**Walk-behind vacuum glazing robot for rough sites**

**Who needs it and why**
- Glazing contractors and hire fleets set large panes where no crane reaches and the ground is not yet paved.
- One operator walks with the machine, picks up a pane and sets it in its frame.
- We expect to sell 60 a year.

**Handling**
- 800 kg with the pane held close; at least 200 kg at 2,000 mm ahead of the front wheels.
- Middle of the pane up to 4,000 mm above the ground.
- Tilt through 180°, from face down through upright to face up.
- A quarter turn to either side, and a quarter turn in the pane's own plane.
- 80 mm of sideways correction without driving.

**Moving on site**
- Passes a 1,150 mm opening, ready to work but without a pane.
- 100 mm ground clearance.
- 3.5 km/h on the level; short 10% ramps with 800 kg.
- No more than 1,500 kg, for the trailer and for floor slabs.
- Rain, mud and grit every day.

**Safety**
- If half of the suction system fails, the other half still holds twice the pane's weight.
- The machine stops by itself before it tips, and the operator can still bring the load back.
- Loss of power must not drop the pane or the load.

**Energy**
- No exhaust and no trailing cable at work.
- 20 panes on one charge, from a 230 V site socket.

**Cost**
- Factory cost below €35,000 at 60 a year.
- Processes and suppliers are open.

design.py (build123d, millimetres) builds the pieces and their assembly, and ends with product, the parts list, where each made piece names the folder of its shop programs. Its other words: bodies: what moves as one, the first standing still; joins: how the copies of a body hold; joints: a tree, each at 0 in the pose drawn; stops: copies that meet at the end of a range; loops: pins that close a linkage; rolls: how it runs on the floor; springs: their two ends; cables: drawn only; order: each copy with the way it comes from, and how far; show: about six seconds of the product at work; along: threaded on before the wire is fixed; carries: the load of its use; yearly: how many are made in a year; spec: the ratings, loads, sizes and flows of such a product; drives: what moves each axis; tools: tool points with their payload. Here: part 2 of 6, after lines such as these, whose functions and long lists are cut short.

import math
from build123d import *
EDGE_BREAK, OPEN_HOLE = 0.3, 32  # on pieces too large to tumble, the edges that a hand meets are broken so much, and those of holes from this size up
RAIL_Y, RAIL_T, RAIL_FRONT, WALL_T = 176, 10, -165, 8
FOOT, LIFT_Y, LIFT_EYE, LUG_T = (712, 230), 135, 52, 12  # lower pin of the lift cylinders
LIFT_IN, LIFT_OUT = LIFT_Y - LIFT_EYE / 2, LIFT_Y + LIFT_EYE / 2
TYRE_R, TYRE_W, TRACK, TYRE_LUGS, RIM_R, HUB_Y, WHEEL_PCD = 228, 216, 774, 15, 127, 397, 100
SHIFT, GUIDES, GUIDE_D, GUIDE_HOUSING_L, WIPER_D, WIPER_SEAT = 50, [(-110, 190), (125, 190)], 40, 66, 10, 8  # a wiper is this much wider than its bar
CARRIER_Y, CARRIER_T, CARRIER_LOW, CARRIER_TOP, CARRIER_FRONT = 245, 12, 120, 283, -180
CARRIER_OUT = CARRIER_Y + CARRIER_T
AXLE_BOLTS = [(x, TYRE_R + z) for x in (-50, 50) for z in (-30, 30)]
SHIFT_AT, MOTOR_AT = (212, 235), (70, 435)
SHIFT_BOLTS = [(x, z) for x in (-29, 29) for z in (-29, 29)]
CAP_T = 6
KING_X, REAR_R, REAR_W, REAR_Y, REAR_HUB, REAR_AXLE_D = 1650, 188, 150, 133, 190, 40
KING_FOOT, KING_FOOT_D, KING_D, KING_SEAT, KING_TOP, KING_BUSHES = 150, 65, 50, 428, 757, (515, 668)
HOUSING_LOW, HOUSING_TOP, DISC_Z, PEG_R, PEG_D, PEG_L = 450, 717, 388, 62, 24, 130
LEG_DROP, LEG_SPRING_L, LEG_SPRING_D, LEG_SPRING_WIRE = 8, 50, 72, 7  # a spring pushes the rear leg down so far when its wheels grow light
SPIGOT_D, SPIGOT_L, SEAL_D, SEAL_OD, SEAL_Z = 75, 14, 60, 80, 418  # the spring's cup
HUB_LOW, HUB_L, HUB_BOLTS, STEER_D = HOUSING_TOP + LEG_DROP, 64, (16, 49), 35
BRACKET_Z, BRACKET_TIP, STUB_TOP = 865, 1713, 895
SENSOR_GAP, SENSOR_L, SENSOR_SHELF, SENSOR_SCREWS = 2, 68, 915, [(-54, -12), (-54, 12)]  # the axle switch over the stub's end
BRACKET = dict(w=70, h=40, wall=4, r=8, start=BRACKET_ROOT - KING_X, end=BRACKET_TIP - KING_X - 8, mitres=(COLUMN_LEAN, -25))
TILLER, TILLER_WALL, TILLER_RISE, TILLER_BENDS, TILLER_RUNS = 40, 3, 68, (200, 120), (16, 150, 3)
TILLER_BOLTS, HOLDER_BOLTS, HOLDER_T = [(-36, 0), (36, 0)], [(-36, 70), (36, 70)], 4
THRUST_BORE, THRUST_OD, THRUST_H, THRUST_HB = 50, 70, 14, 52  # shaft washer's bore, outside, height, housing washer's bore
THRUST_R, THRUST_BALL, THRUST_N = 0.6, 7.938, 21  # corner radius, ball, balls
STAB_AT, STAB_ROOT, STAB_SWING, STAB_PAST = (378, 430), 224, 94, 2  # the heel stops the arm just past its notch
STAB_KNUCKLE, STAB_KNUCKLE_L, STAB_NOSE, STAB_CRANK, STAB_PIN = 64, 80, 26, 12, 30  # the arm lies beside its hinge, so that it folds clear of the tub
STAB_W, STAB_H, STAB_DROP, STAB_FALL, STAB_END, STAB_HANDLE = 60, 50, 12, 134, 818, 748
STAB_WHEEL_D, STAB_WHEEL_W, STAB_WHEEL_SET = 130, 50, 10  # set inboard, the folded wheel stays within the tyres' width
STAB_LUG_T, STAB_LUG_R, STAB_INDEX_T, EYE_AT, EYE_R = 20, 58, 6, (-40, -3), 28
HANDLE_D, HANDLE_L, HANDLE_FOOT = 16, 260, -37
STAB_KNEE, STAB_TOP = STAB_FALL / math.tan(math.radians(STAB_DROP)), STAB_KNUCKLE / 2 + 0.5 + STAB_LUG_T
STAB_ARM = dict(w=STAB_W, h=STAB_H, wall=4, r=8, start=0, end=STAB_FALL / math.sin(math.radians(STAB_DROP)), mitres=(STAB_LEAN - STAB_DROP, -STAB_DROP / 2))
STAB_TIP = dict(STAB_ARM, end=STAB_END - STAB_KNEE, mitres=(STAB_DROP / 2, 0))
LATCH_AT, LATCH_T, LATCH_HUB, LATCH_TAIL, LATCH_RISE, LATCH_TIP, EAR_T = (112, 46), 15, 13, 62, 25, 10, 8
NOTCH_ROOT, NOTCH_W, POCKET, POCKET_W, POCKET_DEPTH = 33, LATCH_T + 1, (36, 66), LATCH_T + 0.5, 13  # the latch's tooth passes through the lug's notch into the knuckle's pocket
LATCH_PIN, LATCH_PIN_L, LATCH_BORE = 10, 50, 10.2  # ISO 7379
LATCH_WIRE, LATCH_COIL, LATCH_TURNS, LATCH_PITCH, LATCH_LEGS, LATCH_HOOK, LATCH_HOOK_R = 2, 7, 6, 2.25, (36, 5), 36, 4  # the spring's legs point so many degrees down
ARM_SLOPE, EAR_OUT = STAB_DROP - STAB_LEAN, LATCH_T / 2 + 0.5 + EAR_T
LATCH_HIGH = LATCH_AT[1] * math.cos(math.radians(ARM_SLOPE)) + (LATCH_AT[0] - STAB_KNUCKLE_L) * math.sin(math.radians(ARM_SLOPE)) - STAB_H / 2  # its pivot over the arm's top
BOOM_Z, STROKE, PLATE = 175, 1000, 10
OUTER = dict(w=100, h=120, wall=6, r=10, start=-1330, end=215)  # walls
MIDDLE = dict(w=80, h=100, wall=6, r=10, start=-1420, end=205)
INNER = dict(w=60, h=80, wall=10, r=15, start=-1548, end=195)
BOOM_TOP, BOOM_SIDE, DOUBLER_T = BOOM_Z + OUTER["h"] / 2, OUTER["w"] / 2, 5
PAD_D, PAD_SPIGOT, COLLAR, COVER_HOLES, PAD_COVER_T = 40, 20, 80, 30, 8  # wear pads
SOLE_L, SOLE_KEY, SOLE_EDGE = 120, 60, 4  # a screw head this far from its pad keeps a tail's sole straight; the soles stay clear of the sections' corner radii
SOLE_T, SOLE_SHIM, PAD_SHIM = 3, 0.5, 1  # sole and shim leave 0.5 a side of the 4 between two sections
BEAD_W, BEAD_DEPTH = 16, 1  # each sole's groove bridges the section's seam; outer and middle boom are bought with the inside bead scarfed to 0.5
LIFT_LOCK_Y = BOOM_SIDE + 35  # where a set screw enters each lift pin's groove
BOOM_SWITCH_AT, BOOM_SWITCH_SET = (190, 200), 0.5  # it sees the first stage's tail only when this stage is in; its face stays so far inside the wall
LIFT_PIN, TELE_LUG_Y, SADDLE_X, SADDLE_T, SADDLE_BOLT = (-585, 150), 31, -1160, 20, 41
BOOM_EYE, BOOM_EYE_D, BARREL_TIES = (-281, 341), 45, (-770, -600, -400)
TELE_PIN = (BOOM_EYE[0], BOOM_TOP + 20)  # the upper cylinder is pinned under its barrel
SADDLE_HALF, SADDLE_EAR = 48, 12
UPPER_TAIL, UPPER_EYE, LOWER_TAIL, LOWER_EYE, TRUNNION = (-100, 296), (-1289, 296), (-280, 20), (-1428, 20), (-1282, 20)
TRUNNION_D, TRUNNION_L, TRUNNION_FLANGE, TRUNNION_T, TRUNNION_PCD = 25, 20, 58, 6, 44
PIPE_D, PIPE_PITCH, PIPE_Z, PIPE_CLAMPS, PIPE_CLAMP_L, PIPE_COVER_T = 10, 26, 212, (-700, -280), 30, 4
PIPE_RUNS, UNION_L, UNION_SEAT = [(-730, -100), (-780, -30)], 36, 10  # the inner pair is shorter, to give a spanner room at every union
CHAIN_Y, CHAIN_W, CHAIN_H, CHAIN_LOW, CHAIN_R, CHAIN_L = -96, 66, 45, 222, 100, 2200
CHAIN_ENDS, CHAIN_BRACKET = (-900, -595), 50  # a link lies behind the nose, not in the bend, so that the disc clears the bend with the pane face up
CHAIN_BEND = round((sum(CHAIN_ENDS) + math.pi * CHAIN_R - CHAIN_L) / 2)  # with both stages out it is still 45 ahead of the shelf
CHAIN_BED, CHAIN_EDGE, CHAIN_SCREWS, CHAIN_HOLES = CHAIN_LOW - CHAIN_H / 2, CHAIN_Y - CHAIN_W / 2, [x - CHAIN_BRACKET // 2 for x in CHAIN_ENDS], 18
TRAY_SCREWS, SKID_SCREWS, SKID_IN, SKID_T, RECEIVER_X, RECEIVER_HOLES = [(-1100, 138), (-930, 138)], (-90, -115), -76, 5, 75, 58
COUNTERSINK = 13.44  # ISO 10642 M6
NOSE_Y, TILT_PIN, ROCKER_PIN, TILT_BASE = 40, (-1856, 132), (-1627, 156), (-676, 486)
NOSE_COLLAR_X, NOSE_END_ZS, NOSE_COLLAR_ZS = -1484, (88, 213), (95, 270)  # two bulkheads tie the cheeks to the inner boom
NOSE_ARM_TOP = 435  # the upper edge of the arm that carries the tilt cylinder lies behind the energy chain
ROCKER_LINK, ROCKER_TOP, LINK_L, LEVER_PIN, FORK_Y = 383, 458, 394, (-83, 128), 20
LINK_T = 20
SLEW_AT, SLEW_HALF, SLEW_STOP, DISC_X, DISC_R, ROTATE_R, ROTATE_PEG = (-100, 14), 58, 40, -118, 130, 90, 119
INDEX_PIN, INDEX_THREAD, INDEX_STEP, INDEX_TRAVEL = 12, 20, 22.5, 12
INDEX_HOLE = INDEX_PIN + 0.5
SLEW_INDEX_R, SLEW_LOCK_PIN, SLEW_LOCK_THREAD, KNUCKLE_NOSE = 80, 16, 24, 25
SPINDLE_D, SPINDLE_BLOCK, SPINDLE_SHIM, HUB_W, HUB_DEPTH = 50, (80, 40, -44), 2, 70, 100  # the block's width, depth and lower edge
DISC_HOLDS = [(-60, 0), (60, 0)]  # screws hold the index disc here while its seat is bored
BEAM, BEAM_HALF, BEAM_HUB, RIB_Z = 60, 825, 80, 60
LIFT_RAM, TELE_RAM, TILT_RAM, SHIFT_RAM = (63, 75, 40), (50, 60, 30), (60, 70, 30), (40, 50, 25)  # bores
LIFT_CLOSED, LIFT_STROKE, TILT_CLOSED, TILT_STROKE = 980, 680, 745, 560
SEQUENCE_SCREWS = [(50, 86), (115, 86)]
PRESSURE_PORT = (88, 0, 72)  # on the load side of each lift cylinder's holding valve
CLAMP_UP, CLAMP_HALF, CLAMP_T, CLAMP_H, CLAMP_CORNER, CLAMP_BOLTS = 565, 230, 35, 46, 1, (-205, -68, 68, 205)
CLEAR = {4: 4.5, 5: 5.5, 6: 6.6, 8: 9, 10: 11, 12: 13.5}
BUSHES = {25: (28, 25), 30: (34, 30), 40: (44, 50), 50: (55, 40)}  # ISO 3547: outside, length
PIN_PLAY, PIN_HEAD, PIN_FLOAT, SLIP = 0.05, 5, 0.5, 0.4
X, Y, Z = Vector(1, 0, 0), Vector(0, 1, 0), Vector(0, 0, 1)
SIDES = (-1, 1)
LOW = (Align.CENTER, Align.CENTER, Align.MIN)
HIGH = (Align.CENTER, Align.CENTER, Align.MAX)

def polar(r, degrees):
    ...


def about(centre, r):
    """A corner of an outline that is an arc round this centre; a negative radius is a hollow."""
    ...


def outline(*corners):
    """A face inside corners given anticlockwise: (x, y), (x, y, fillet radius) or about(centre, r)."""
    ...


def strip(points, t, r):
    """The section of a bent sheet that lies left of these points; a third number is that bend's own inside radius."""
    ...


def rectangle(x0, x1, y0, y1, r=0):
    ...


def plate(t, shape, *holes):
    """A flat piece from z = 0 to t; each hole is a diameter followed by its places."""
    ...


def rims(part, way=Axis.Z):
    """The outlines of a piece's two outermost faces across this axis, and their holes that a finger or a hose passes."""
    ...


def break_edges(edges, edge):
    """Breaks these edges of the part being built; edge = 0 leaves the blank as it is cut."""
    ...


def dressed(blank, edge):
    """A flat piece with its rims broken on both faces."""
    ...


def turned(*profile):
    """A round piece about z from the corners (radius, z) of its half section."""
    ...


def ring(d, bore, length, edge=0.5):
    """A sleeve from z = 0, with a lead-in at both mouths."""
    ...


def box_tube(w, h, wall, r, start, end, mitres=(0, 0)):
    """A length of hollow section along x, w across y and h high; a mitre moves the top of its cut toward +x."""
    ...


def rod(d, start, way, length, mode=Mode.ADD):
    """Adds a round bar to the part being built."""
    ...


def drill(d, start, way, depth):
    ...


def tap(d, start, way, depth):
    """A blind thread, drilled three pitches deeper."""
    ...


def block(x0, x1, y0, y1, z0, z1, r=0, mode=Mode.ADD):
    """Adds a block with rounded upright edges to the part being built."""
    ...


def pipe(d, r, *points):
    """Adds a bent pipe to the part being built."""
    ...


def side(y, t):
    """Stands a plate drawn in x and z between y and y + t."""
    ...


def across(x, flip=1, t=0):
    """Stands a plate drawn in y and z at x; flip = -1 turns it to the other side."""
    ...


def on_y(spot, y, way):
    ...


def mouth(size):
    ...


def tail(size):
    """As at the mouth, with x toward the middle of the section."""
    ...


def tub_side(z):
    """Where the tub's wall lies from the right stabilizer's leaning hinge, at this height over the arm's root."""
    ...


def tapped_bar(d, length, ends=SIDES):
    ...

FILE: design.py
def make_end_cap():
    return turned((CLEAR[10] / 2, 0), (24, 0), (24, CAP_T - 2), (22, CAP_T), (CLEAR[10] / 2, CAP_T))


def make_transaxle():
    """Housing with reduction and differential; drawn about the axle."""
    motor = (MOTOR_AT[0], MOTOR_AT[1] - TYRE_R)
    with BuildPart() as case:
        extrude(side(45, 60) * outline(about((0, 0), 78), about(motor, 85)), 60, dir=-Y)
        with Locations(on_y((0, 0), 45, -1)):
            Cone(74, 40, 70, align=LOW)
        rod(60, (0, -CARRIER_OUT, 0), Y, 2 * CARRIER_OUT)
        rod(130, (motor[0], 105, motor[1]), Y, 33)  # spring-applied brake
        for s in SIDES:
            rod(78, (0, s * CARRIER_OUT, 0), Y * s, HUB_Y - CARRIER_OUT - 14)
            extrude(side(CARRIER_OUT if s > 0 else -CARRIER_OUT - 16, 16) * rectangle(-66, 66, -46, 46, 14), 16, dir=-Y)
            drill(30.1, (0, s * 110, 0), Y * s, HUB_Y)
            for x, z in AXLE_BOLTS:
                drill(10, (x, s * CARRIER_OUT, z - TYRE_R), Y * s, 16)
    return case.part


def make_drive_motor():
    with BuildPart() as motor:
        with BuildSketch():
            Circle(74)
            with PolarLocations(78, 28):
                Rectangle(14, 6)  # cooling ribs
        extrude(amount=175)
        Cylinder(66, 185, align=LOW)
        block(60, 108, -32, 32, 40, 120, 5)  # terminal box
    return motor.part


def make_half_shaft():
    with BuildPart() as shaft:
        add(turned((0, 110.5 - HUB_Y), (15, 110.5 - HUB_Y), (15, -13.5), (68, -13.5), (68, 0), (29, 0), (29, 16), (16, 20), (14, 30), (0, 30)))
        with PolarLocations(WHEEL_PCD / 2, 4, 15):
            Cylinder(6, 14, align=HIGH, mode=Mode.SUBTRACT)
    return shaft.part


def tyre_section(r, w, rim, crown):
    """Bead, wall and tread of a tyre about z, open toward its rim."""
    bead = 0.41 * w
    outer = [(rim, -bead), (rim + 14, -bead), (rim + 30, -w / 2, 30), (r, -w / 2, crown), (r, w / 2, crown), (rim + 30, w / 2, 30), (rim + 14, bead), (rim, bead)]
    inner = [(rim, bead - 12), (rim + 32, w / 2 - 12, 12), (r - 24, w / 2 - 12, 25), (r - 24, 12 - w / 2, 25), (rim + 32, 12 - w / 2, 12), (rim, 12 - bead)]
    return turned(*outer, *inner)


def rim_band(rim, w):
    bead = 0.41 * w
    half = [(rim - 14, bead - 38), (rim - 3, bead - 24), (rim - 3, bead + 3), (rim + 11, bead + 3), (rim + 11, bead + 8), (rim + 14, bead + 8), (rim + 14, bead), (rim, bead), (rim, bead - 25), (rim - 11, bead - 39)]
    return turned(*[(r, -z) for r, z in half], *half[::-1])


def make_front_tyre():
    groove = [(-42, -6), (-8, -6), (22, 45), (30, 120), (-22, 120), (-26, 52)]
    cuts = [across(TYRE_R - 17) * plate(30, outline(*[(y, s * z) for y, z in groove[::s]])) for s in SIDES]
    with BuildPart() as tyre:
        add(tyre_section(TYRE_R, TYRE_W, RIM_R, 34))
        add([Rot(0, 0, 360 / TYRE_LUGS * (k + half / 2)) * cut for k in range(TYRE_LUGS) for half, cut in enumerate(cuts)], mode=Mode.SUBTRACT)
    return tyre.part


def make_front_rim():
    seat = HUB_Y - TRACK / 2
    with BuildPart() as rim:
        add(rim_band(RIM_R, TYRE_W))
        add(turned((29.2, seat), (72, seat), (88, seat + 22), (RIM_R - 13, seat + 26), (RIM_R - 13, seat + 31), (85, seat + 27), (70, seat + 5), (29.2, seat + 5)))
        with PolarLocations(WHEEL_PCD / 2, 4, 15):
            Hole(CLEAR[12] / 2)
        rod(8, (0, 100, seat + 27), (0, -0.4, 1), 32)  # valve
    return rim.part


# ================================================================ steering
KING_RUN = KING_D - PIN_PLAY


def make_kingpin():
    """Turns and slides in the housing's bushes; its shoulder carries the thrust bearing."""
    foot, land, top = KING_FOOT_D / 2, SEAL_D / 2, (STEER_D - PIN_PLAY) / 2
    with BuildPart() as pin:
        add(turned((0, KING_FOOT), (foot, KING_FOOT), (foot, SEAL_Z - 10), (land, SEAL_Z - 8), (land, KING_SEAT - 2.5), (land - 1, KING_SEAT), (KING_RUN / 2, KING_SEAT), (KING_RUN / 2, HUB_LOW - 1),
                   (KING_RUN / 2 - 1, HUB_LOW), (top, HUB_LOW), (top, KING_TOP - 1), (top - 1, KING_TOP), (0, KING_TOP)))
        drill(REAR_AXLE_D + 0.2, (0, -foot, REAR_R), Y, KING_FOOT_D)
        drill(8.2, (0, -foot, HUB_LOW + HUB_BOLTS[0]), Y, KING_FOOT_D)
    return pin.part


def make_steering_disc():
    with BuildPart() as disc:
        with BuildSketch():
            Circle(140)
            Circle((KING_FOOT_D + SLIP) / 2, mode=Mode.SUBTRACT)
            SlotArc(Edge.make_circle(PEG_R, start_angle=-89.1, end_angle=89.1), PEG_D + 2, mode=Mode.SUBTRACT)  # its ends stop the steering
        extrude(amount=WALL_T)
    return disc.part


def make_rear_axle():
    return tapped_bar(REAR_AXLE_D, 2 * REAR_HUB + 1)


def make_rear_tyre():
    with BuildPart() as tyre:
        add(tyre_section(REAR_R, REAR_W, 76, 45))
        for z in (-36, -12, 12, 36):
            add(Pos(0, 0, z - 3) * ring(2 * REAR_R + 4, 2 * REAR_R - 12, 6), mode=Mode.SUBTRACT)
    return tyre.part


def make_rear_rim():
    bore = REAR_AXLE_D / 2 + 0.05
    with BuildPart() as rim:
        add(rim_band(76, REAR_W))
        inner, outer = KING_FOOT_D / 2 + 0.5 - REAR_Y, REAR_HUB - REAR_Y
        add(turned((bore, inner + 7), (bore + 7, inner), (31, inner), (31, -45), (38, -45), (38, 10), (44, 10), (52, 20), (63, 20), (63, 24), (50, 24), (42, 14.5), (38, 14.5), (38, outer), (bore, outer)))
    return rim.part


def thrust_race(bore):
    """One washer of the thrust bearing, its back on z = 0."""
    with BuildPart() as washer:
        Cylinder(THRUST_OD / 2, (THRUST_H - 0.55 * THRUST_BALL) / 2, align=LOW)
        Hole(bore / 2)
        fillet(washer.edges().filter_by(GeomType.CIRCLE).group_by(Axis.Z)[0], THRUST_R)
        with Locations((0, 0, THRUST_H / 2 + 0.02 * THRUST_BALL - 0.02)):
            Torus((THRUST_BORE + THRUST_OD) / 4, 0.52 * THRUST_BALL, mode=Mode.SUBTRACT)  # the groove that the balls run in
    return washer.part


def make_housing_race():
    return thrust_race(THRUST_HB)


def make_shaft_race():
    return thrust_race(THRUST_BORE)


def make_thrust_balls():
    r = (THRUST_BORE + THRUST_OD) / 4
    with BuildPart() as balls:
        Cylinder(r + 0.58 * THRUST_BALL, 0.35 * THRUST_BALL)  # the cage
        Hole(r - 0.58 * THRUST_BALL)
        with PolarLocations(r, THRUST_N):
            Sphere(THRUST_BALL / 2)
    return balls.part


def make_spring_cup():
    """Sits on the thrust bearing and holds its seal. The housing stands on its flange, until the spring on its spigot lifts the chassis off it."""
    low, race, top = SEAL_Z - 1, KING_SEAT + THRUST_H, HOUSING_LOW + SPIGOT_L
    seal, seat, bore, spigot = SEAL_OD / 2, THRUST_OD / 2 - 0.01, KING_D / 2 + 0.5, SPIGOT_D / 2  # the seat is N7 for the bearing's housing washer
    return turned((seal + 0.5, low), (45, low), (45, HOUSING_LOW), (spigot, HOUSING_LOW), (spigot, top - 1), (spigot - 1, top), (bore, top), (bore, race), (seat, race), (seat, race - 5),
                  (seat + 1, race - 6), (seat + 1, SEAL_Z + 8), (seal, SEAL_Z + 8), (seal, low + 0.5))


def make_leg_spring():
    with BuildPart() as spring:
        Cylinder(LEG_SPRING_D / 2, LEG_SPRING_L, align=LOW)
        Hole(LEG_SPRING_D / 2 - LEG_SPRING_WIRE)
    return spring.part


def make_kingpin_seal():
    r, out = SEAL_D / 2, SEAL_OD / 2
    return turned((r, 0), (out, 0), (out, 8), (out - 2, 8), (out - 2, 2), (r + 3, 2), (r + 3, 7), (r, 7))


def make_tiller_hub():
    with BuildPart() as hub:
        Box(60, 50, HUB_L, align=LOW)
        Hole(STEER_D / 2)
        for z in HUB_BOLTS:
            drill(8.2, (0, -25, z), Y, 50)
    return hub.part


def make_steering_stub():
    """Carries the kingpin's end up to the axle switch."""
    r, top = (STEER_D - PIN_PLAY) / 2, STUB_TOP - KING_TOP - 1
    with BuildPart() as stub:
        add(turned((0, 0), (r - 1, 0), (r, 1), (r, top - 1), (r - 1, top), (0, top)))
        drill(8.2, (0, -20, HUB_LOW + HUB_BOLTS[1] - KING_TOP - 1), Y, 40)
    return stub.part


def make_switch_bracket():
    foot = BRACKET_Z + BRACKET["h"] / 2
    with BuildPart() as bracket:
        extrude(Plane.XZ * strip([(-64, foot), (-30, foot), (-30, SENSOR_SHELF - 3), (20, SENSOR_SHELF - 3)], 3, 3), 20, both=True)
        drill(18.5, (0, 0, SENSOR_SHELF), -Z, 3)
        for x, y in SENSOR_SCREWS:
            drill(CLEAR[4], (x, y, foot), Z, 3)
    return bracket.part


def make_axle_switch():
    """M18x1, drawn from its face; it is on while the stub's end is within 5."""
    return turned((0, 0), (9, 0), (9, 48), (8, 48), (8, SENSOR_L - 10), (5, SENSOR_L), (0, SENSOR_L))


def make_switch_nut():
    with BuildPart() as nut:
        hexagon(24, 4)
        Hole(9)
    return nut.part


def make_tiller():
    with BuildPart() as tiller:
        with BuildLine(Plane.XZ) as path:
            run = Line((0, 0), (TILLER_RUNS[0], 0))
            for radius, angle, length in zip(TILLER_BENDS, (TILLER_RISE, -TILLER_RISE), TILLER_RUNS[1:]):
                bend = JernArc(run @ 1, run % 1, radius, angle)
                run = Line(bend @ 1, bend @ 1 + (bend % 1) * length)
        with BuildSketch(Plane.YZ):
            RectangleRounded(TILLER, TILLER, 2 * TILLER_WALL)
            RectangleRounded(TILLER - 2 * TILLER_WALL, TILLER - 2 * TILLER_WALL, TILLER_WALL, mode=Mode.SUBTRACT)
        sweep(path=path.wire())
    return tiller.part


def make_tiller_plate():
    return plate(WALL_T, rectangle(-50, 50, -32, 125, 10), (CLEAR[8], *TILLER_BOLTS), (6, *HOLDER_BOLTS))


def make_remote_holder():
    """A cradle for the radio remote, left of the tiller; its long leg lies on the tiller plate."""
    with BuildPart() as holder:
        extrude(Pos(0, 0, 55) * strip([(0, 50), (0, -170), (75, -170), (75, -110)], HOLDER_T, 6), 70, dir=Z)
        for y, z in HOLDER_BOLTS:
            drill(CLEAR[6], (0, y, z), X, HOLDER_T)
    return holder.part


def make_transmitter():
    """Hangs in the cradle by its shoulder."""
    with BuildPart() as remote:
        block(6, 69, -163, -58, 42, 125, 12)
        block(0, 80, -174, -54, 125, 160, 14)
        for y in (-174, -62):
            block(14, 66, y, y + 8, 160, 195, 3)  # guards
        for y in (-138, -90):
            add(Pos(40, y, 160) * turned((0, 0), (14, 0), (4, 10), (4, 18), (7, 20), (7, 30, 3), (0, 30)))  # joysticks
        block(20, 60, -160, -135, 30, 42)  # the strap's eye
    return remote.part


def make_neck_strap():
    with BuildPart() as strap:
        extrude(Plane.XZ.offset(135) * strip([(20, 30), (20, -290), (60, -290), (60, 30)], 2, 16), 25, dir=-Y)
    return strap.part


def make_tiller_head():
    rows = [(0, 50, -30, 30), (45, 54, -30, 34), (95, 105, -32, 42), (165, 135, -44, 50), (228, 125, -46, 50), (255, 90, -20, 44)]  # x, half width, bottom, top
    with BuildPart() as head:
        for x, half, low, high in rows:
            with BuildSketch(Plane.YZ.offset(x)):
                with Locations((0, (low + high) / 2)):
                    RectangleRounded(2 * half, high - low, 22)
        loft()
        for s in SIDES:
            extrude(Pos(0, 0, -60) * outline(*[(102, s * 36, 10), (200, s * 36, 14), (200, s * 100, 25), (128, s * 92, 20)][::s]), 130, dir=Z, mode=Mode.SUBTRACT)  # hand holes
        for y, z in TILLER_BOLTS:
            drill(8, (0, y, z), X, 18)
    return head.part


def make_tiller_switches():
    """Throttle wings and the belly button, on the head's rear bow."""
    with BuildPart() as keys:
        block(168, 263, -34, 34, 14, 58, 12)
        block(204, 236, -150, 150, 24, 56, 10)
        add(make_tiller_head(), mode=Mode.SUBTRACT)
    return keys.part


# ================================================================ stabilizers
def knuckle_outline():
    """Drawn for the right arm. Its heel meets the tub with the arm out, and its lobe with the arm folded."""
    wall, r, half = -tub_side(-STAB_KNUCKLE / 2), 6, STAB_W / 2 + 2
    heel = Vector(-36, r - wall).rotate(Axis.Z, -STAB_SWING - STAB_PAST)
    return outline(about((0, 0), STAB_NOSE), about((40, r - wall), r), (STAB_KNUCKLE_L, STAB_CRANK - half), (STAB_KNUCKLE_L, STAB_CRANK + half), about((heel.X, heel.Y), r))


def make_stabilizer_knuckle():
    """Has the latch's pocket in both faces, so that it serves either side; a hole between them drains the upper one."""
    middle = (sum(POCKET) / 2, STAB_CRANK)
    with BuildPart() as knuckle:
        add(plate(STAB_KNUCKLE, knuckle_outline(), (BUSHES[STAB_PIN][0], (0, 0)), (10, middle)))
        with BuildSketch(Plane.XY, Plane.XY.offset(STAB_KNUCKLE - POCKET_DEPTH)):
            with Locations(middle):
                SlotCenterToCenter(POCKET[1] - POCKET[0], POCKET_W)
        extrude(amount=POCKET_DEPTH, mode=Mode.SUBTRACT)
    return knuckle.part


def make_stabilizer_index():
    """Lies on the lug. The latch rides on it while the arm swings, and drops behind its end when the arm is folded."""
    r = STAB_LUG_R - 4
    with BuildPart() as sector:
        with BuildSketch():
            Circle(r)
            Circle(STAB_NOSE, mode=Mode.SUBTRACT)
            add(rectangle(-r, r, -r, STAB_CRANK + NOTCH_W / 2 + 0.5), mode=Mode.SUBTRACT)
            add(Rot(0, 0, STAB_SWING) * rectangle(-r, r, STAB_CRANK - NOTCH_W / 2, r), mode=Mode.SUBTRACT)
        extrude(amount=STAB_INDEX_T)
    return sector.part


def make_latch():
    """Drawn from its pivot. Its tooth is a key between lug and knuckle: it bears 85 kN from the peak traction at the wheel."""
    seat, end = STAB_KNUCKLE / 2 - LATCH_AT[1], POCKET[1] - LATCH_AT[0]
    low, nose = seat - POCKET_DEPTH + 2, POCKET[0] - LATCH_AT[0]
    shape = outline((nose, 10, 4), (nose + 4, low, 2), (end - 12, low, 4), (end, seat), (-LATCH_HUB, seat), about((0, 0), LATCH_HUB), about(polar(LATCH_TAIL, LATCH_RISE), LATCH_TIP), (0, 15, 30))
    return plate(LATCH_T, shape, (LATCH_BORE, (0, 0)))


def make_latch_ear():
    foot = [Vector(x, -LATCH_HIGH).rotate(Axis.Z, -ARM_SLOPE) for x in (-26, 15)]
    return plate(EAR_T, outline(*[(p.X, p.Y) for p in foot], about((0, 0), LATCH_HUB), (-24, 4, 10)), (LATCH_BORE, (0, 0)))


def make_latch_screw():
    """ISO 7379, drawn from the end of its shoulder."""
    r, top = LATCH_PIN / 2, LATCH_PIN_L
    with BuildPart() as screw:
        add(turned((0, -13), (3.25, -13), (4, -12.25), (4, -2.8), (3.1, -2.8), (3.1, 0), (r - 0.3, 0), (r, 0.3), (r, top), (8, top), (8, top + 6.4), (7.4, top + 7), (0, top + 7)))
        with BuildSketch(Plane.XY.offset(top + 7)):
            RegularPolygon(2.5, 6, major_radius=False)
        extrude(amount=-4.2, mode=Mode.SUBTRACT)
    return screw.part


def latch_wire():
    """The latch spring's corners, y downward: the tip on the arm, both ends of the coil, the bend and the tip under the latch's tail; and the coil's angle."""
    a, b = LATCH_LEGS
    wound = 360 * LATCH_TURNS + 180 + b - a
    first, last = Vector(polar(LATCH_COIL, a + 90)), Vector(*polar(LATCH_COIL, b - 90), LATCH_PITCH * wound / 360)
    along, up = polar(1, a - ARM_SLOPE)
    foot = first + Vector(polar((LATCH_HIGH - (LATCH_COIL + LATCH_WIRE / 2) * along) / up, a))
    under = Vector(polar(1, math.degrees(math.acos((LATCH_HUB - LATCH_TIP) / LATCH_TAIL)) - LATCH_RISE))  # square to the tail's lower edge
    bend = last + Vector(polar((LATCH_HUB + LATCH_WIRE / 2 - last.dot(under)) / Vector(polar(1, b)).dot(under), b))
    return foot, first, last, bend, bend - Z * LATCH_HOOK, wound


def make_latch_spring():
    """A torsion spring that lifts the latch's tail, and winds tighter as this is pressed."""
    foot, first, last, bend, tip, _ = latch_wire()
    with BuildPart() as spring:
        add(Pos(0, 0, -LATCH_WIRE / 2 - 0.1) * ring(2 * LATCH_COIL + LATCH_WIRE + 0.1, 2 * LATCH_COIL - LATCH_WIRE - 0.1, last.Z + LATCH_WIRE + 0.2))
        rod(LATCH_WIRE, first, foot - first, (foot - first).length)
        pipe(LATCH_WIRE, LATCH_HOOK_R, last, bend, tip)
    return spring.part


def make_stabilizer_arm():
    return box_tube(**STAB_ARM)


def make_stabilizer_tip():
    with BuildPart() as tip:
        add(box_tube(**STAB_TIP))
        drill(HANDLE_D + 0.1, (STAB_HANDLE - STAB_KNEE, 0, STAB_H / 2), -Z, STAB_H)
    return tip.part


def make_stabilizer_end():
    return plate(WALL_T, rectangle(STAB_WHEEL_SET - STAB_W / 2, STAB_WHEEL_SET + STAB_W / 2, -STAB_H / 2, STAB_H / 2, 8), (25 + SLIP, (0, 0)))


def make_stabilizer_stub():
    return tapped_bar(25, STAB_WHEEL_W + WALL_T + 11, (1,))


def make_stabilizer_handle():
    with BuildPart() as handle:
        Cylinder(HANDLE_D / 2, HANDLE_L, align=LOW)
    return handle.part


def make_handle_grip():
    return turned((7.75, 0), (13, 0), (13, 55, 6), (0, 55), (0, 50), (7.75, 50))


def make_stabilizer_wheel():
    r = STAB_WHEEL_D / 2
    return turned((12.65, 8), (20.65, 0), (r, 0, 10), (r, STAB_WHEEL_W, 10), (12.65, STAB_WHEEL_W))


def plunger_body(d, pin):
    """Index plunger with a short thread; its own spring holds the pin in."""
    with BuildPart() as body:
        Cylinder(d / 2, LUG_T, align=HIGH)
        with BuildSketch():
            RegularPolygon(d / 2 + 1, 6, major_radius=False)
        extrude(amount=10)
        Hole(pin / 2 + 0.03)
    return body.part


def plunger_pin(pin):
    r, tip = pin / 2, 1 - LUG_T - INDEX_TRAVEL  # pulled, it stands 1 inside its body
    return turned((0, tip), (r - 1, tip), (r, tip + 1), (r, 10.3), (r + 4, 10.3), (9, 22, 8), (16.5, 30, 3), (16.5, 42, 7), (0, 42))


def make_index_body():
    return plunger_body(INDEX_THREAD, INDEX_PIN)


def make_index_pin():
    return plunger_pin(INDEX_PIN)


def make_slew_lock_body():
    return plunger_body(SLEW_LOCK_THREAD, SLEW_LOCK_PIN)


def make_slew_lock_pin():
    return plunger_pin(SLEW_LOCK_PIN)


# ================================================================ boom
def boom_section(size, holes, edge=0):
    with BuildPart() as tube:
        add(box_tube(**size))
        for d, places in holes:
            with Locations(*places):
                Cylinder(d / 2, size["wall"] + 2, align=HIGH, mode=Mode.SUBTRACT)
        break_edges(rims(tube, Axis.X), edge)
    return tube.part


def sole_keys(size):
    return [place * Pos(SOLE_KEY, 0, 0) for place in tail(size)]


def make_outer_boom(edge=EDGE_BREAK):
    switch = on_y((BOOM_SWITCH_AT[0], BOOM_SWITCH_AT[1] - BOOM_Z), BOOM_SIDE, 1)
    return boom_section(OUTER, [(PAD_D + SLIP, mouth(OUTER)), (6, [on_y((x, z - BOOM_Z), -BOOM_SIDE, -1) for x, z in TRAY_SCREWS]), (18.5, [switch]), (4, [switch * Pos(x, y, 0) for x, y in SENSOR_SCREWS])], edge)


def make_middle_boom():
    return boom_section(MIDDLE, [(PAD_D + SLIP, mouth(MIDDLE)), (PAD_SPIGOT, tail(MIDDLE)), (4, sole_keys(MIDDLE))])


def make_inner_boom():
    return boom_section(INNER, [(PAD_SPIGOT, tail(INNER)), (4, sole_keys(INNER))])


def make_boom_end():
    return plate(6, rectangle(2 - BOOM_SIDE, BOOM_SIDE - 2, 2 - OUTER["h"] / 2, OUTER["h"] / 2 - 2, 8), (12, (0, -40)))


def make_doubler():
    return plate(DOUBLER_T, rectangle(-510, 30, 126, 180, 8))


def make_boom_cheek(edge=EDGE_BREAK):
    shape = outline(about((0, 0), 75), (75, 172, 110), (-500, 172, 6), (-455, 45, 150))
    return dressed(plate(PLATE, shape, (40, (0, 0)), (32, (-284, 79)), (45, (-214, 55)), (58, (-127, 32))), edge)


def make_lift_bridge(edge=EDGE_BREAK):
    return dressed(plate(20, rectangle(LIFT_PIN[0] - 50, LIFT_PIN[0] + 50, -LIFT_OUT - LUG_T, LIFT_OUT + LUG_T, 8)), edge)


def make_lift_lug():
    return plate(LUG_T, outline(about(LIFT_PIN, 35), (LIFT_PIN[0] + 35, BOOM_TOP), (LIFT_PIN[0] - 35, BOOM_TOP)), (30, LIFT_PIN))


def make_lift_boss():
    with BuildPart() as boss:
        add(ring(50, 30, LIFT_IN - BOOM_SIDE))
        drill(8, (0, -25, LIFT_LOCK_Y - BOOM_SIDE), Y, 14)
    return boss.part


def make_telescope_lug():
    """Anchors the upper cylinder. Its eye is the third lifting point: with the two by the stabilizers it surrounds the centre of gravity, and takes 8 kN."""
    return plate(PLATE, outline((BOOM_EYE[0] - 95, BOOM_TOP), (BOOM_EYE[0] + 80, BOOM_TOP), about(BOOM_EYE, 50)), (20, TELE_PIN), (BOOM_EYE_D, BOOM_EYE))


def make_saddle():
    z, r = UPPER_TAIL[1], TELE_RAM[1] / 2
    with BuildPart() as saddle:
        add(plate(SADDLE_T, rectangle(-SADDLE_HALF, SADDLE_HALF, BOOM_TOP, z - 1), (2 * r, (0, z))))
        for s in SIDES:
            tap(6, (s * SADDLE_BOLT, z - 1, SADDLE_T / 2), -Y, 16)
    return saddle.part


def make_saddle_cap():
    """Its ears pass under the nose's cheeks."""
    z, r = UPPER_TAIL[1], TELE_RAM[1] / 2
    with BuildPart() as cap:
        with BuildSketch():
            with Locations((0, z)):
                Circle(r + 7)
                with Locations((0, 1)):
                    Rectangle(2 * SADDLE_HALF, 2 * r + 20, align=(Align.CENTER, Align.MIN), mode=Mode.INTERSECT)
                    Rectangle(2 * SADDLE_HALF, SADDLE_EAR, align=(Align.CENTER, Align.MIN))
                Circle(r, mode=Mode.SUBTRACT)
        extrude(amount=SADDLE_T)
        for s in SIDES:
            drill(CLEAR[6], (s * SADDLE_BOLT, z + 1 + SADDLE_EAR, SADDLE_T / 2), -Y, SADDLE_EAR)
    return cap.part


def make_collar_plate():
    return plate(PLATE, rectangle(-COLLAR / 2, COLLAR / 2, -COLLAR / 2, COLLAR / 2), (PAD_D + SLIP, (0, 0)), (6, *[(s * COVER_HOLES, 0) for s in SIDES]))


def make_pad_cover():
    return plate(PAD_COVER_T, rectangle(1 - COLLAR / 2, COLLAR / 2 - 1, -24, 24, 6), (CLEAR[6], *[(s * COVER_HOLES, 0) for s in SIDES]))

def liner(face, t):
    half = face / 2 - SOLE_EDGE
    return plate(t, rectangle(-COLLAR / 2, SOLE_L - COLLAR / 2, -half, half, 4), (PAD_D + SLIP, (0, 0)), (8, (SOLE_KEY, 0)))


def sole(face):
    """Lies round a pad and spans a stage's flat, where it takes the twist of a slewed pane. The stages' running faces are left bare and greased."""
    with BuildPart() as part:
        add(liner(face, SOLE_T))
        block(-SOLE_L, SOLE_L, -BEAD_W / 2, BEAD_W / 2, SOLE_T - BEAD_DEPTH, SOLE_T, mode=Mode.SUBTRACT)
    return part.part


def make_narrow_sole():
    return sole(INNER["w"])


def make_sole_pad():
    return sole(MIDDLE["w"])


def make_wide_sole():
    return sole(MIDDLE["h"])


def sole_shim(face):
    """The sections are gauged along their whole stroke, and each sole gets none, one or two shims, to leave 0.5 across at the tightest place."""
    return liner(face, SOLE_SHIM)


def make_narrow_shim():
    return sole_shim(INNER["w"])


def make_sole_shim():
    return sole_shim(MIDDLE["w"])


def make_wide_shim():
    return sole_shim(MIDDLE["h"])


def make_mouth_pad():
    length, r = PLATE + OUTER["wall"] + SOLE_SHIM + SOLE_T - PAD_SHIM, PAD_D / 2
    return turned((0, -length), (r - 1.5, -length), (r, 1.5 - length), (r, 0), (0, 0))


def make_pad_shim():
    """Lies between a mouth pad and its cover. At top and sides, more shims of 0.5 and 1 take up wear from outside. A lower pad never stands above its sole, which carries the stage and is renewed when worn."""
    with BuildPart() as shim:
        Cylinder(PAD_D / 2 - 0.5, PAD_SHIM, align=LOW)
    return shim.part


def make_tail_pad():
    """Pressed into a stage's tail, where it locates a sole; its head is level with the floor of the groove."""
    r, s, top = PAD_D / 2, (PAD_SPIGOT + 0.08) / 2, SOLE_SHIM + SOLE_T - BEAD_DEPTH
    return turned((0, -4.5), (s - 0.5, -4.5), (s, -4), (s, 0), (r, 0), (r, top - 0.3), (r - 0.3, top), (0, top))


TRUNNION_SCREWS = [polar(TRUNNION_PCD / 2, a) for a in (0, 120, 240)]


def make_stage_lug(edge=EDGE_BREAK):
    front, rear = MIDDLE["start"], OUTER["start"] - 8
    middle = front + COLLAR / 2
    shape = outline(about(TRUNNION, 34), (rear, 75, 15), (rear, 266, 8), about(UPPER_EYE, 24), (-1335, 305, 30), (front, 225, 20), (front, 125, 20), (-1385, -5, 40))
    taps = [(middle + s * COVER_HOLES, BOOM_Z) for s in SIDES] + [(TRUNNION[0] + x, TRUNNION[1] + z) for x, z in TRUNNION_SCREWS]
    return dressed(plate(PLATE, shape, (20, UPPER_EYE), (TRUNNION_D, TRUNNION), (PAD_D + SLIP, (middle, BOOM_Z)), (6, *taps)), edge)


def make_trunnion_pin():
    """Goes through the lug into the lower barrel's socket; the screws only keep it in."""
    r, out = (TRUNNION_D - PIN_PLAY) / 2, TRUNNION_FLANGE / 2
    with BuildPart() as pin:
        add(turned((0, -TRUNNION_L), (r - 1, -TRUNNION_L), (r, 1 - TRUNNION_L), (r, 0), (out, 0), (out, TRUNNION_T - 1), (out - 1, TRUNNION_T), (0, TRUNNION_T)))
        for x, y in TRUNNION_SCREWS:
            drill(CLEAR[6], (x, y, 0), Z, TRUNNION_T)
    return pin.part


def make_skid_bracket():
    top = CHAIN_BED - 0.5 - SKID_T
    with BuildPart() as bracket:
        add(plate(LUG_T, outline((CHAIN_EDGE, top - 18), (-NOSE_Y, top - 50), (-NOSE_Y, top), (CHAIN_EDGE, top))))
        for y in SKID_SCREWS:
            tap(6, (y, top, LUG_T / 2), -Y, 14)
    return bracket.part


def make_chain_skid(edge=EDGE_BREAK):
    """Carries the energy chain's lower run as the first stage goes out."""
    x, top = MIDDLE["start"] - LUG_T / 2, CHAIN_BED - 0.5
    with BuildPart() as skid:
        extrude(Plane.XZ.offset(-SKID_IN) * strip([(-1140, top - 22), (-1170, top), (-1450, top), (-1475, top - 22)], SKID_T, 8), SKID_IN - CHAIN_EDGE, dir=-Y)
        with Locations(*[(x, y, top) for y in SKID_SCREWS]):
            CounterSinkHole(CLEAR[6] / 2, COUNTERSINK / 2, SKID_T, 90)
        break_edges(rims(skid, Axis.Y), edge)
    return skid.part


def make_chain_tray():
    with BuildPart() as tray:
        extrude(Plane.YZ.offset(-1130) * strip([(-BOOM_SIDE, 126), (-BOOM_SIDE, CHAIN_BED), (CHAIN_EDGE - 6, CHAIN_BED), (CHAIN_EDGE - 6, 152)], 3, 4), 230, dir=X)
        for x, z in TRAY_SCREWS:
            drill(CLEAR[6], (x, -BOOM_SIDE, z), -Y, 3)
        for s in SIDES:
            drill(CLEAR[6], (CHAIN_SCREWS[0], CHAIN_Y + s * CHAIN_HOLES, CHAIN_BED), -Z, 3)
    return tray.part


def energy_chain():
    top, pitch = CHAIN_LOW + 2 * CHAIN_R, 62

    def band(h):
        r = CHAIN_R + h / 2
        line = [(CHAIN_ENDS[1], top + h / 2), (CHAIN_BEND - r, top + h / 2, r - h - 1), (CHAIN_BEND - r, CHAIN_LOW - h / 2, r - h - 1), (CHAIN_ENDS[0], CHAIN_LOW - h / 2)]
        return Plane.XZ.offset(-CHAIN_Y) * strip(line, h, 0)

    with BuildPart() as chain:
        extrude(band(CHAIN_H), CHAIN_W / 2, both=True)
        extrude(band(CHAIN_H - 8), CHAIN_W / 2 - 8, both=True, mode=Mode.SUBTRACT)
        gaps = [Pos(x, CHAIN_Y, z) for z, end in zip((CHAIN_LOW, top), CHAIN_SCREWS) for x in range(CHAIN_BEND + pitch // 2, end - 45, pitch)]
        gaps += [Pos(CHAIN_BEND, CHAIN_Y, CHAIN_LOW + CHAIN_R) * Rot(0, -a, 0) * Pos(0, 0, CHAIN_R) for a in range(18, 180, 36)]
        with Locations(*gaps):
            Box(36, CHAIN_W - 16, CHAIN_H + 6, mode=Mode.SUBTRACT)  # between the links' crossbars
        for x, z in zip(CHAIN_SCREWS, (CHAIN_LOW, top)):
            block(x - 12, x + 12, CHAIN_EDGE + 8, CHAIN_EDGE + CHAIN_W - 8, z, z + CHAIN_H, mode=Mode.SUBTRACT)
            for s in SIDES:
                drill(CLEAR[6], (x, CHAIN_Y + s * CHAIN_HOLES, z), -Z, CHAIN_H)
    return chain.part


def chain_run(mode):
    with BuildPart() as links:
        add(energy_chain())
        block(CHAIN_BEND, CHAIN_ENDS[1], CHAIN_Y - CHAIN_W, CHAIN_Y + CHAIN_W, CHAIN_BED - 1, CHAIN_LOW + CHAIN_R, mode=mode)
    return links.part


def make_lying_chain():
    return chain_run(Mode.INTERSECT)


def make_travelling_chain():
    return chain_run(Mode.SUBTRACT)


def oil_pipe(start, end):
    with BuildPart() as tube:
        Cylinder(PIPE_D / 2, end - start, align=LOW)
        Hole(PIPE_D / 2 - 1.5)
    return tube.part


def make_short_pipe():
    return oil_pipe(*PIPE_RUNS[0])


def make_pipe():
    return oil_pipe(*PIPE_RUNS[1])


def make_pipe_union():
    """ISO 8434-1, 10L, drawn from the back of its nut; the hose's nut takes the far end."""
    with BuildPart() as union:
        hexagon(19, 15)
        Cylinder(8, UNION_L, align=LOW)
        with BuildSketch(Plane.XY.offset(19)):
            RegularPolygon(8.5, 6, major_radius=False)
        extrude(amount=6)
        drill(PIPE_D, (0, 0, 0), Z, UNION_SEAT)
        Hole(PIPE_D / 2 - 1.5)
    return union.part


def twin_plate(t):
    return plate(t, rectangle(-PIPE_CLAMP_L / 2, PIPE_CLAMP_L / 2, 2 - PIPE_PITCH, PIPE_PITCH - 2, 3), (CLEAR[6], (0, 0)))


def make_pipe_clamp():
    """Half of a twin clamp, from its back; the halves stand 0.6 apart on the pipes."""
    with BuildPart() as half:
        add(twin_plate(PIPE_PITCH / 2 - 0.3))
        for s in SIDES:
            drill(PIPE_D, (-PIPE_CLAMP_L / 2, s * PIPE_PITCH / 2, PIPE_PITCH / 2), X, PIPE_CLAMP_L)
    return half.part


def make_pipe_cap():
    return twin_plate(PIPE_COVER_T)


def half_tie(hole):
    """Half of the tie between the lift cylinders."""
    with BuildPart() as bar:
        add(plate(CLAMP_T, rectangle(-CLAMP_HALF, CLAMP_HALF, 1, CLAMP_H, CLAMP_CORNER), (LIFT_RAM[1], *[(s * LIFT_Y, 0) for s in SIDES])))
        for y in CLAMP_BOLTS:
            drill(hole, (y, CLAMP_H, CLAMP_T / 2), -Y, CLAMP_H)
        break_edges(rims(bar), EDGE_BREAK)
    return bar.part


def make_clamp_bar():
    return half_tie(CLEAR[10])


def make_clamp_base():
    return half_tie(10)


# ================================================================ cylinders
def barrel(ram, tail_x, nose_x, stroke):
    """Adds a cylinder's tube along x, with the room for its piston of 45 and the gland."""
    bore, tube, rod_d = ram
    rod(tube, (tail_x, 0, 0), X, nose_x - tail_x)
    drill(bore, (tail_x + 15, 0, 0), X, stroke + 45)
    drill(rod_d + 0.1, (tail_x + 15, 0, 0), X, nose_x - tail_x)


def eye(x, z, pin_d, outside, width):
    rod(outside, (x, -width / 2, z), Y, width)
    drill(pin_d + 0.05, (x, -width / 2, z), Y, width)


def piston_rod(ram, length, pin_d, outside, width):
    """Drawn from the pin of its eye toward -x; length reaches the piston's far face."""
    with BuildPart() as part:
        rod(ram[2], (-length, 0, 0), X, length - pin_d / 2 - 4)
        rod(ram[0] - 0.1, (-length, 0, 0), X, 45)
        eye(0, 0, pin_d, outside, width)
    return part.part


def holding_valve(x0, x1, z0, z1):
    """Adds a double load-holding valve on two stand pipes."""
    block(x0, x1, -20, 20, min(z0, z1), max(z0, z1), 3)
    for x in (x0 + 18, x0 + 60):
        rod(18, (x, 0, math.copysign(22, z0)), Z * math.copysign(1, z0), abs(z0) - 20)
    for x, way, z in ((x0, -X, z0 + (z1 - z0) * 0.3), (x1, X, z0 + (z1 - z0) * 0.7)):
        rod(22, (x, 0, z), way, 20)
        rod(10, (x, 0, z), way, 42)


def make_lift_barrel():
    with BuildPart() as part:
        block(10, 46, -22, 22, -24, 24)
        block(70, 150, -18, 18, 30, PRESSURE_PORT[2], 3)  # load-holding valve
        rod(14, (128, 0, PRESSURE_PORT[2]), Z, 16)  # its screw lets the boom down without power
        drill(14, PRESSURE_PORT, -Z, 14)
        rod(22, (900, 0, 30), Z, 30)  # port for the rod side
        barrel(LIFT_RAM, 45, LIFT_CLOSED - 38, LIFT_STROKE)
        eye(0, 0, 30, 60, LIFT_EYE - 1)
    return part.part


def make_pressure_switch():
    with BuildPart() as switch:
        hexagon(24, 10)
        add(turned((0, -12), (7, -12), (7, 0), (11, 0), (11, 38), (6, 46), (0, 46)))
    return switch.part


def make_lift_rod():
    return piston_rod(LIFT_RAM, LIFT_CLOSED - 60, 30, 60, LIFT_EYE - 1)


def make_upper_barrel():
    x, z = UPPER_TAIL[0] - TELE_PIN[0], TELE_PIN[1] - UPPER_TAIL[1]
    with BuildPart() as part:
        holding_valve(30, 165, 70, 128)
        for a, b in SEQUENCE_SCREWS:
            drill(6, (a, 20, b), -Y, 14)
        block(x - 40, x + 40, 0.5 - TELE_LUG_Y, TELE_LUG_Y - 0.5, z - 15, -10)
        pipe(10, 15, (160, 0, 85), (235, 0, 85), (265, 0, 39), (985, 0, 39), (1005, 0, 25))
        barrel(TELE_RAM, 0, 1135, STROKE + 10)
        drill(20.05, (x, -TELE_LUG_Y, z), Y, 2 * TELE_LUG_Y)
    return part.part


def make_barrel_tie():
    """Holds the rod side's steel line to the upper barrel."""
    r, line = TELE_RAM[1] / 2, (0, 39)
    with BuildPart() as tie:
        extrude(outline(about((0, 0), r + 1.3), about(line, 6.3)), 4.8, dir=Z)
        block(-3.5, 3.5, -r - 6, -r - 0.5, -1.6, 6.4, 1)  # its head
        extrude(outline(about((0, 0), r), about(line, 5)), 4.8, dir=Z, mode=Mode.SUBTRACT)
    return tie.part


def make_sequence_valve():
    """Flanged to the upper barrel's holding valve"""
    with BuildPart() as valve:
        block(40, 125, 20, 50, 75, 128, 3)
        for x in (62, 103):
            rod(20, (x, 50, 108), Y, 22)  # one cartridge for the way out, one for the way in
        for x, z in SEQUENCE_SCREWS:
            drill(CLEAR[6], (x, 20, z), Y, 30)
    return valve.part


def make_upper_rod():
    return piston_rod(TELE_RAM, UPPER_TAIL[0] - UPPER_EYE[0] - 20, 20, 40, 2 * NOSE_Y - 1)


def make_lower_barrel():
    x, half = LOWER_TAIL[0] - TRUNNION[0], NOSE_Y - 0.5
    with BuildPart() as part:
        holding_valve(860, 1020, -48, -78)
        block(x - 25, x + 25, -half, half, -36, 36)
        pipe(10, 14, (865, 0, -56), (815, 0, -56), (790, 0, -39), (70, 0, -39), (40, 0, -63), (5, 0, -55), (8, 0, -25))
        barrel(TELE_RAM, 0, 1105, STROKE + 10)
        for s in SIDES:
            drill(TRUNNION_D + 0.05, (x, s * half, 0), Y * -s, TRUNNION_L - PLATE)
    return part.part


def make_lower_rod():
    return piston_rod(TELE_RAM, LOWER_TAIL[0] - LOWER_EYE[0] - 20, 20, 40, 2 * NOSE_Y - 1)


def make_tilt_barrel():
    with BuildPart() as part:
        block(10, 41, -24, 24, -20, 20)
        holding_valve(95, 225, 78, 150)
        pipe(10, 22, (220, 0, 92), (270, 0, 78), (310, 0, 43), (560, 0, 43), (635, 0, 75), (665, 0, 30))
        barrel(TILT_RAM, 40, 712, TILT_STROKE)
        eye(0, 0, 25, 50, 2 * NOSE_Y - 1)
    return part.part


def make_tilt_rod():
    return piston_rod(TILT_RAM, TILT_CLOSED - 55, 25, 52, 2 * FORK_Y - 1)


def make_shift_barrel():
    """Its flange lies on x = 0, inside the left rail."""
    with BuildPart() as part:
        block(-12, 0, -39, 39, -39, 39)
        for x in (-165, -40):
            rod(22, (x, 0, 15), Z, 22)
        barrel(SHIFT_RAM, -195, 0, 2 * SHIFT)
        for y, z in SHIFT_BOLTS:
            drill(CLEAR[8], (0, y, z), -X, 12)
    return part.part


def make_shift_rod():
    length = CARRIER_Y - RAIL_Y + 180 - SHIFT
    with BuildPart() as part:
        rod(SHIFT_RAM[2], (0, 0, 0), -X, length)
        rod(SHIFT_RAM[0] - 0.1, (-length, 0, 0), X, 45)
        drill(12, (0, 0, 0), -X, 24)
    return part.part


# ================================================================ nose and tilt linkage
def make_nose_cheek(edge=EDGE_BREAK):
    shape = outline(about(TILT_PIN, 48), (-1575, 84, 20), (-1545, -8, 55), about(LOWER_EYE, 30), (-1452, 100, 20), (-1467, 187, 20), (-1327, 331, 80), (-715, 331, 50), (-645, 400, 40),
                    about(TILT_BASE, 36), (-735, NOSE_ARM_TOP, 40), (-1500, NOSE_ARM_TOP, 110), (-1719, 285, 25), (-1745, 225, 20), (-1815, 205, 50))
    return dressed(plate(PLATE, shape, (30, TILT_PIN), (25, ROCKER_PIN, TILT_BASE), (20, LOWER_EYE)), edge)


def make_nose_end():
    """Welded all round to the inner boom's end, as the collar is to its sides, before the cheeks go on; their seams to the cheeks lie open to front and rear."""
    return plate(LUG_T, rectangle(-NOSE_Y, NOSE_Y, *NOSE_END_ZS))


def make_nose_collar():
    w, h = (INNER["w"] + SLIP) / 2, (INNER["h"] + SLIP) / 2
    with BuildPart() as collar:
        block(-NOSE_Y, NOSE_Y, *NOSE_COLLAR_ZS, 0, LUG_T)
        block(-w, w, BOOM_Z - h, BOOM_Z + h, 0, LUG_T, INNER["r"], Mode.SUBTRACT)
    return collar.part


def make_nose_tie():
    return plate(6, rectangle(-1325, -760, -NOSE_Y, NOSE_Y))


def make_chain_shelf():
    """Lies under the chain's end bracket only; its leg runs beside the chain along the cheek."""
    front, rear, cheek = CHAIN_ENDS[1] - CHAIN_BRACKET, CHAIN_ENDS[1], -NOSE_Y - PLATE
    shape = outline((front, CHAIN_EDGE, 10), (rear, CHAIN_EDGE, 10), (rear, cheek, 10), (front - 60, cheek), (front - 60, cheek - PLATE, 4), (front, cheek - PLATE, 4))
    return plate(PLATE, shape, (6, *[(CHAIN_SCREWS[1], CHAIN_Y + s * CHAIN_HOLES) for s in SIDES]))


def make_rocker_plate(edge=EDGE_BREAK):
    return dressed(plate(LUG_T, outline(about((0, 0), 36), about((ROCKER_TOP, 0), 27)), (44 + SLIP, (0, 0)), (25, (ROCKER_LINK, 0), (ROCKER_TOP, 0))), edge)


def make_rocker_boss():
    return ring(44, BUSHES[25][0], 2 * NOSE_Y - 1)


def make_link(edge=EDGE_BREAK):
    shape = outline(about((0, 0), 32), (LINK_L / 2, -5, 600), about((LINK_L, 0), 32), (LINK_L / 2, 54, 650))
    return dressed(plate(LINK_T, shape, (40 + SLIP, (0, 0), (LINK_L, 0))), edge)


def make_link_boss():
    return ring(40, BUSHES[25][0], 2 * FORK_Y - 1)


# ================================================================ head
def make_head_lever():
    front = SLEW_AT[0] + SLEW_STOP  # this edge carries the knuckle and stops the slew
    shape = outline((front, -24), about((0, 0), 38), (25, 150, 80), about(LEVER_PIN, 28), about((front - 17, 82), -17))
    return plate(LUG_T, shape, (50 + SLIP, (0, 0)), (25, LEVER_PIN))


def make_tilt_boss():
    return ring(50, BUSHES[30][0], 2 * NOSE_Y - 1)


def make_slew_knuckle():
    with BuildPart() as knuckle:
        block(-KNUCKLE_NOSE, SLEW_STOP, -35, 35, 0, 2 * SLEW_HALF - LUG_T)
        Hole(BUSHES[30][0] / 2)
    return knuckle.part


def make_slew_index():
    r = SLEW_INDEX_R
    with BuildPart() as sector:
        with BuildSketch():
            Circle(r + 18)
            with Locations((KNUCKLE_NOSE, 0)):
                Rectangle(r, 4 * r, align=(Align.MIN, Align.CENTER), mode=Mode.SUBTRACT)
            Circle(15.5, mode=Mode.SUBTRACT)
            with PolarLocations(r, 9, 90, 9 * INDEX_STEP):
                Circle(SLEW_LOCK_PIN / 2 + 0.25, mode=Mode.SUBTRACT)
        extrude(amount=LUG_T)
    return sector.part


def make_slew_plate():
    half = [(DISC_X, 55), *[(x, SLEW_STOP - 0.2) for x in (-36, -18)]]  # these flats stop the slew just past the last index hole
    shape = outline(*[(x, -y) for x, y in half], about((0, 0), 34), *half[::-1])
    return plate(LUG_T, shape, (30, (0, 0)), (SLEW_LOCK_THREAD, (-SLEW_INDEX_R, 0)))


def make_spindle_block():
    """Welded behind the index disc and under the upper slew plate, it holds the spindle over a length of 52."""
    width, depth, low = SPINDLE_BLOCK
    return plate(depth, rectangle(-width / 2, width / 2, low, SLEW_HALF + 0.5), (SPINDLE_D, (0, 0)))


def make_slew_rib():
    return plate(WALL_T, outline((0, 0), (58, 0), (58, 8), (10, 38), (0, 38)))  # stiffens the plate that the load hangs on


def make_index_disc():
    edge = 135 + math.degrees(math.asin(6.5 / ROTATE_PEG))
    with BuildPart() as disc:
        with BuildSketch():
            Circle(DISC_R)
            Polygon((0, 0), polar(3 * DISC_R, edge), polar(3 * DISC_R, -edge), align=None, mode=Mode.INTERSECT)  # its ends stop the rotation
            Circle(ROTATE_PEG - 7.5)
            Circle(SPINDLE_D / 2, mode=Mode.SUBTRACT)
            with PolarLocations(ROTATE_R, round(360 / INDEX_STEP)):
                Circle(INDEX_HOLE / 2, mode=Mode.SUBTRACT)
            with Locations(*DISC_HOLDS):
                Circle(CLEAR[6] / 2, mode=Mode.SUBTRACT)
        extrude(amount=LUG_T)
    return disc.part


HUB_FACE = 2 * LUG_T + 1 + HUB_DEPTH  # along the spindle, from the back of the index disc
SPINDLE_L = HUB_FACE + SPINDLE_SHIM + 0.2
SPINDLE_GROUND = [(SPINDLE_D + 0.05, -SPINDLE_BLOCK[1], LUG_T), (SPINDLE_D - PIN_PLAY, LUG_T, SPINDLE_L)]  # diameter, from, to: the press seat and the journal


def make_spindle():
    (seat, back, step), (journal, _, end) = SPINDLE_GROUND
    return turned((0, back - 8), (31, back - 8), (31, back), (seat / 2, back), (seat / 2, step), (journal / 2, step), (journal / 2, end - 1), (journal / 2 - 1, end), (10, end), (10, end + 37),
                  (8.5, end + 38.5), (0, end + 38.5))


def make_thrust_washer():
    with BuildPart() as washer:
        Cylinder(75, 1, align=LOW)
        Hole(SPINDLE_D / 2 + 0.25)
    return washer.part


def make_spindle_shim():
    """The welded stack is measured at assembly, and a shim of 0.5 to 3.5 chosen that leaves the frame 0.1 to 0.3 of end play."""
    with BuildPart() as shim:
        Cylinder(HUB_W / 2, SPINDLE_SHIM, align=LOW)
        Hole(SPINDLE_D / 2 + 0.25)
    return shim.part


def make_spindle_washer():
    return ring(HUB_W, 20.5, PLATE)


def make_frame_disc():
    with BuildPart() as disc:
        Cylinder(DISC_R, LUG_T, align=LOW)
        for d, place in ((BUSHES[SPINDLE_D][0] + 1, (0, 0)), (INDEX_THREAD, (-ROTATE_R, 0)), (8, (0, ROTATE_PEG))):
            with Locations(place):
                Hole(d / 2)
    return disc.part


def make_beam_hub():
    with BuildPart() as hub:
        Box(HUB_W, BEAM_HUB, HUB_DEPTH, align=LOW)
        Hole(BUSHES[SPINDLE_D][0] / 2)
    return hub.part
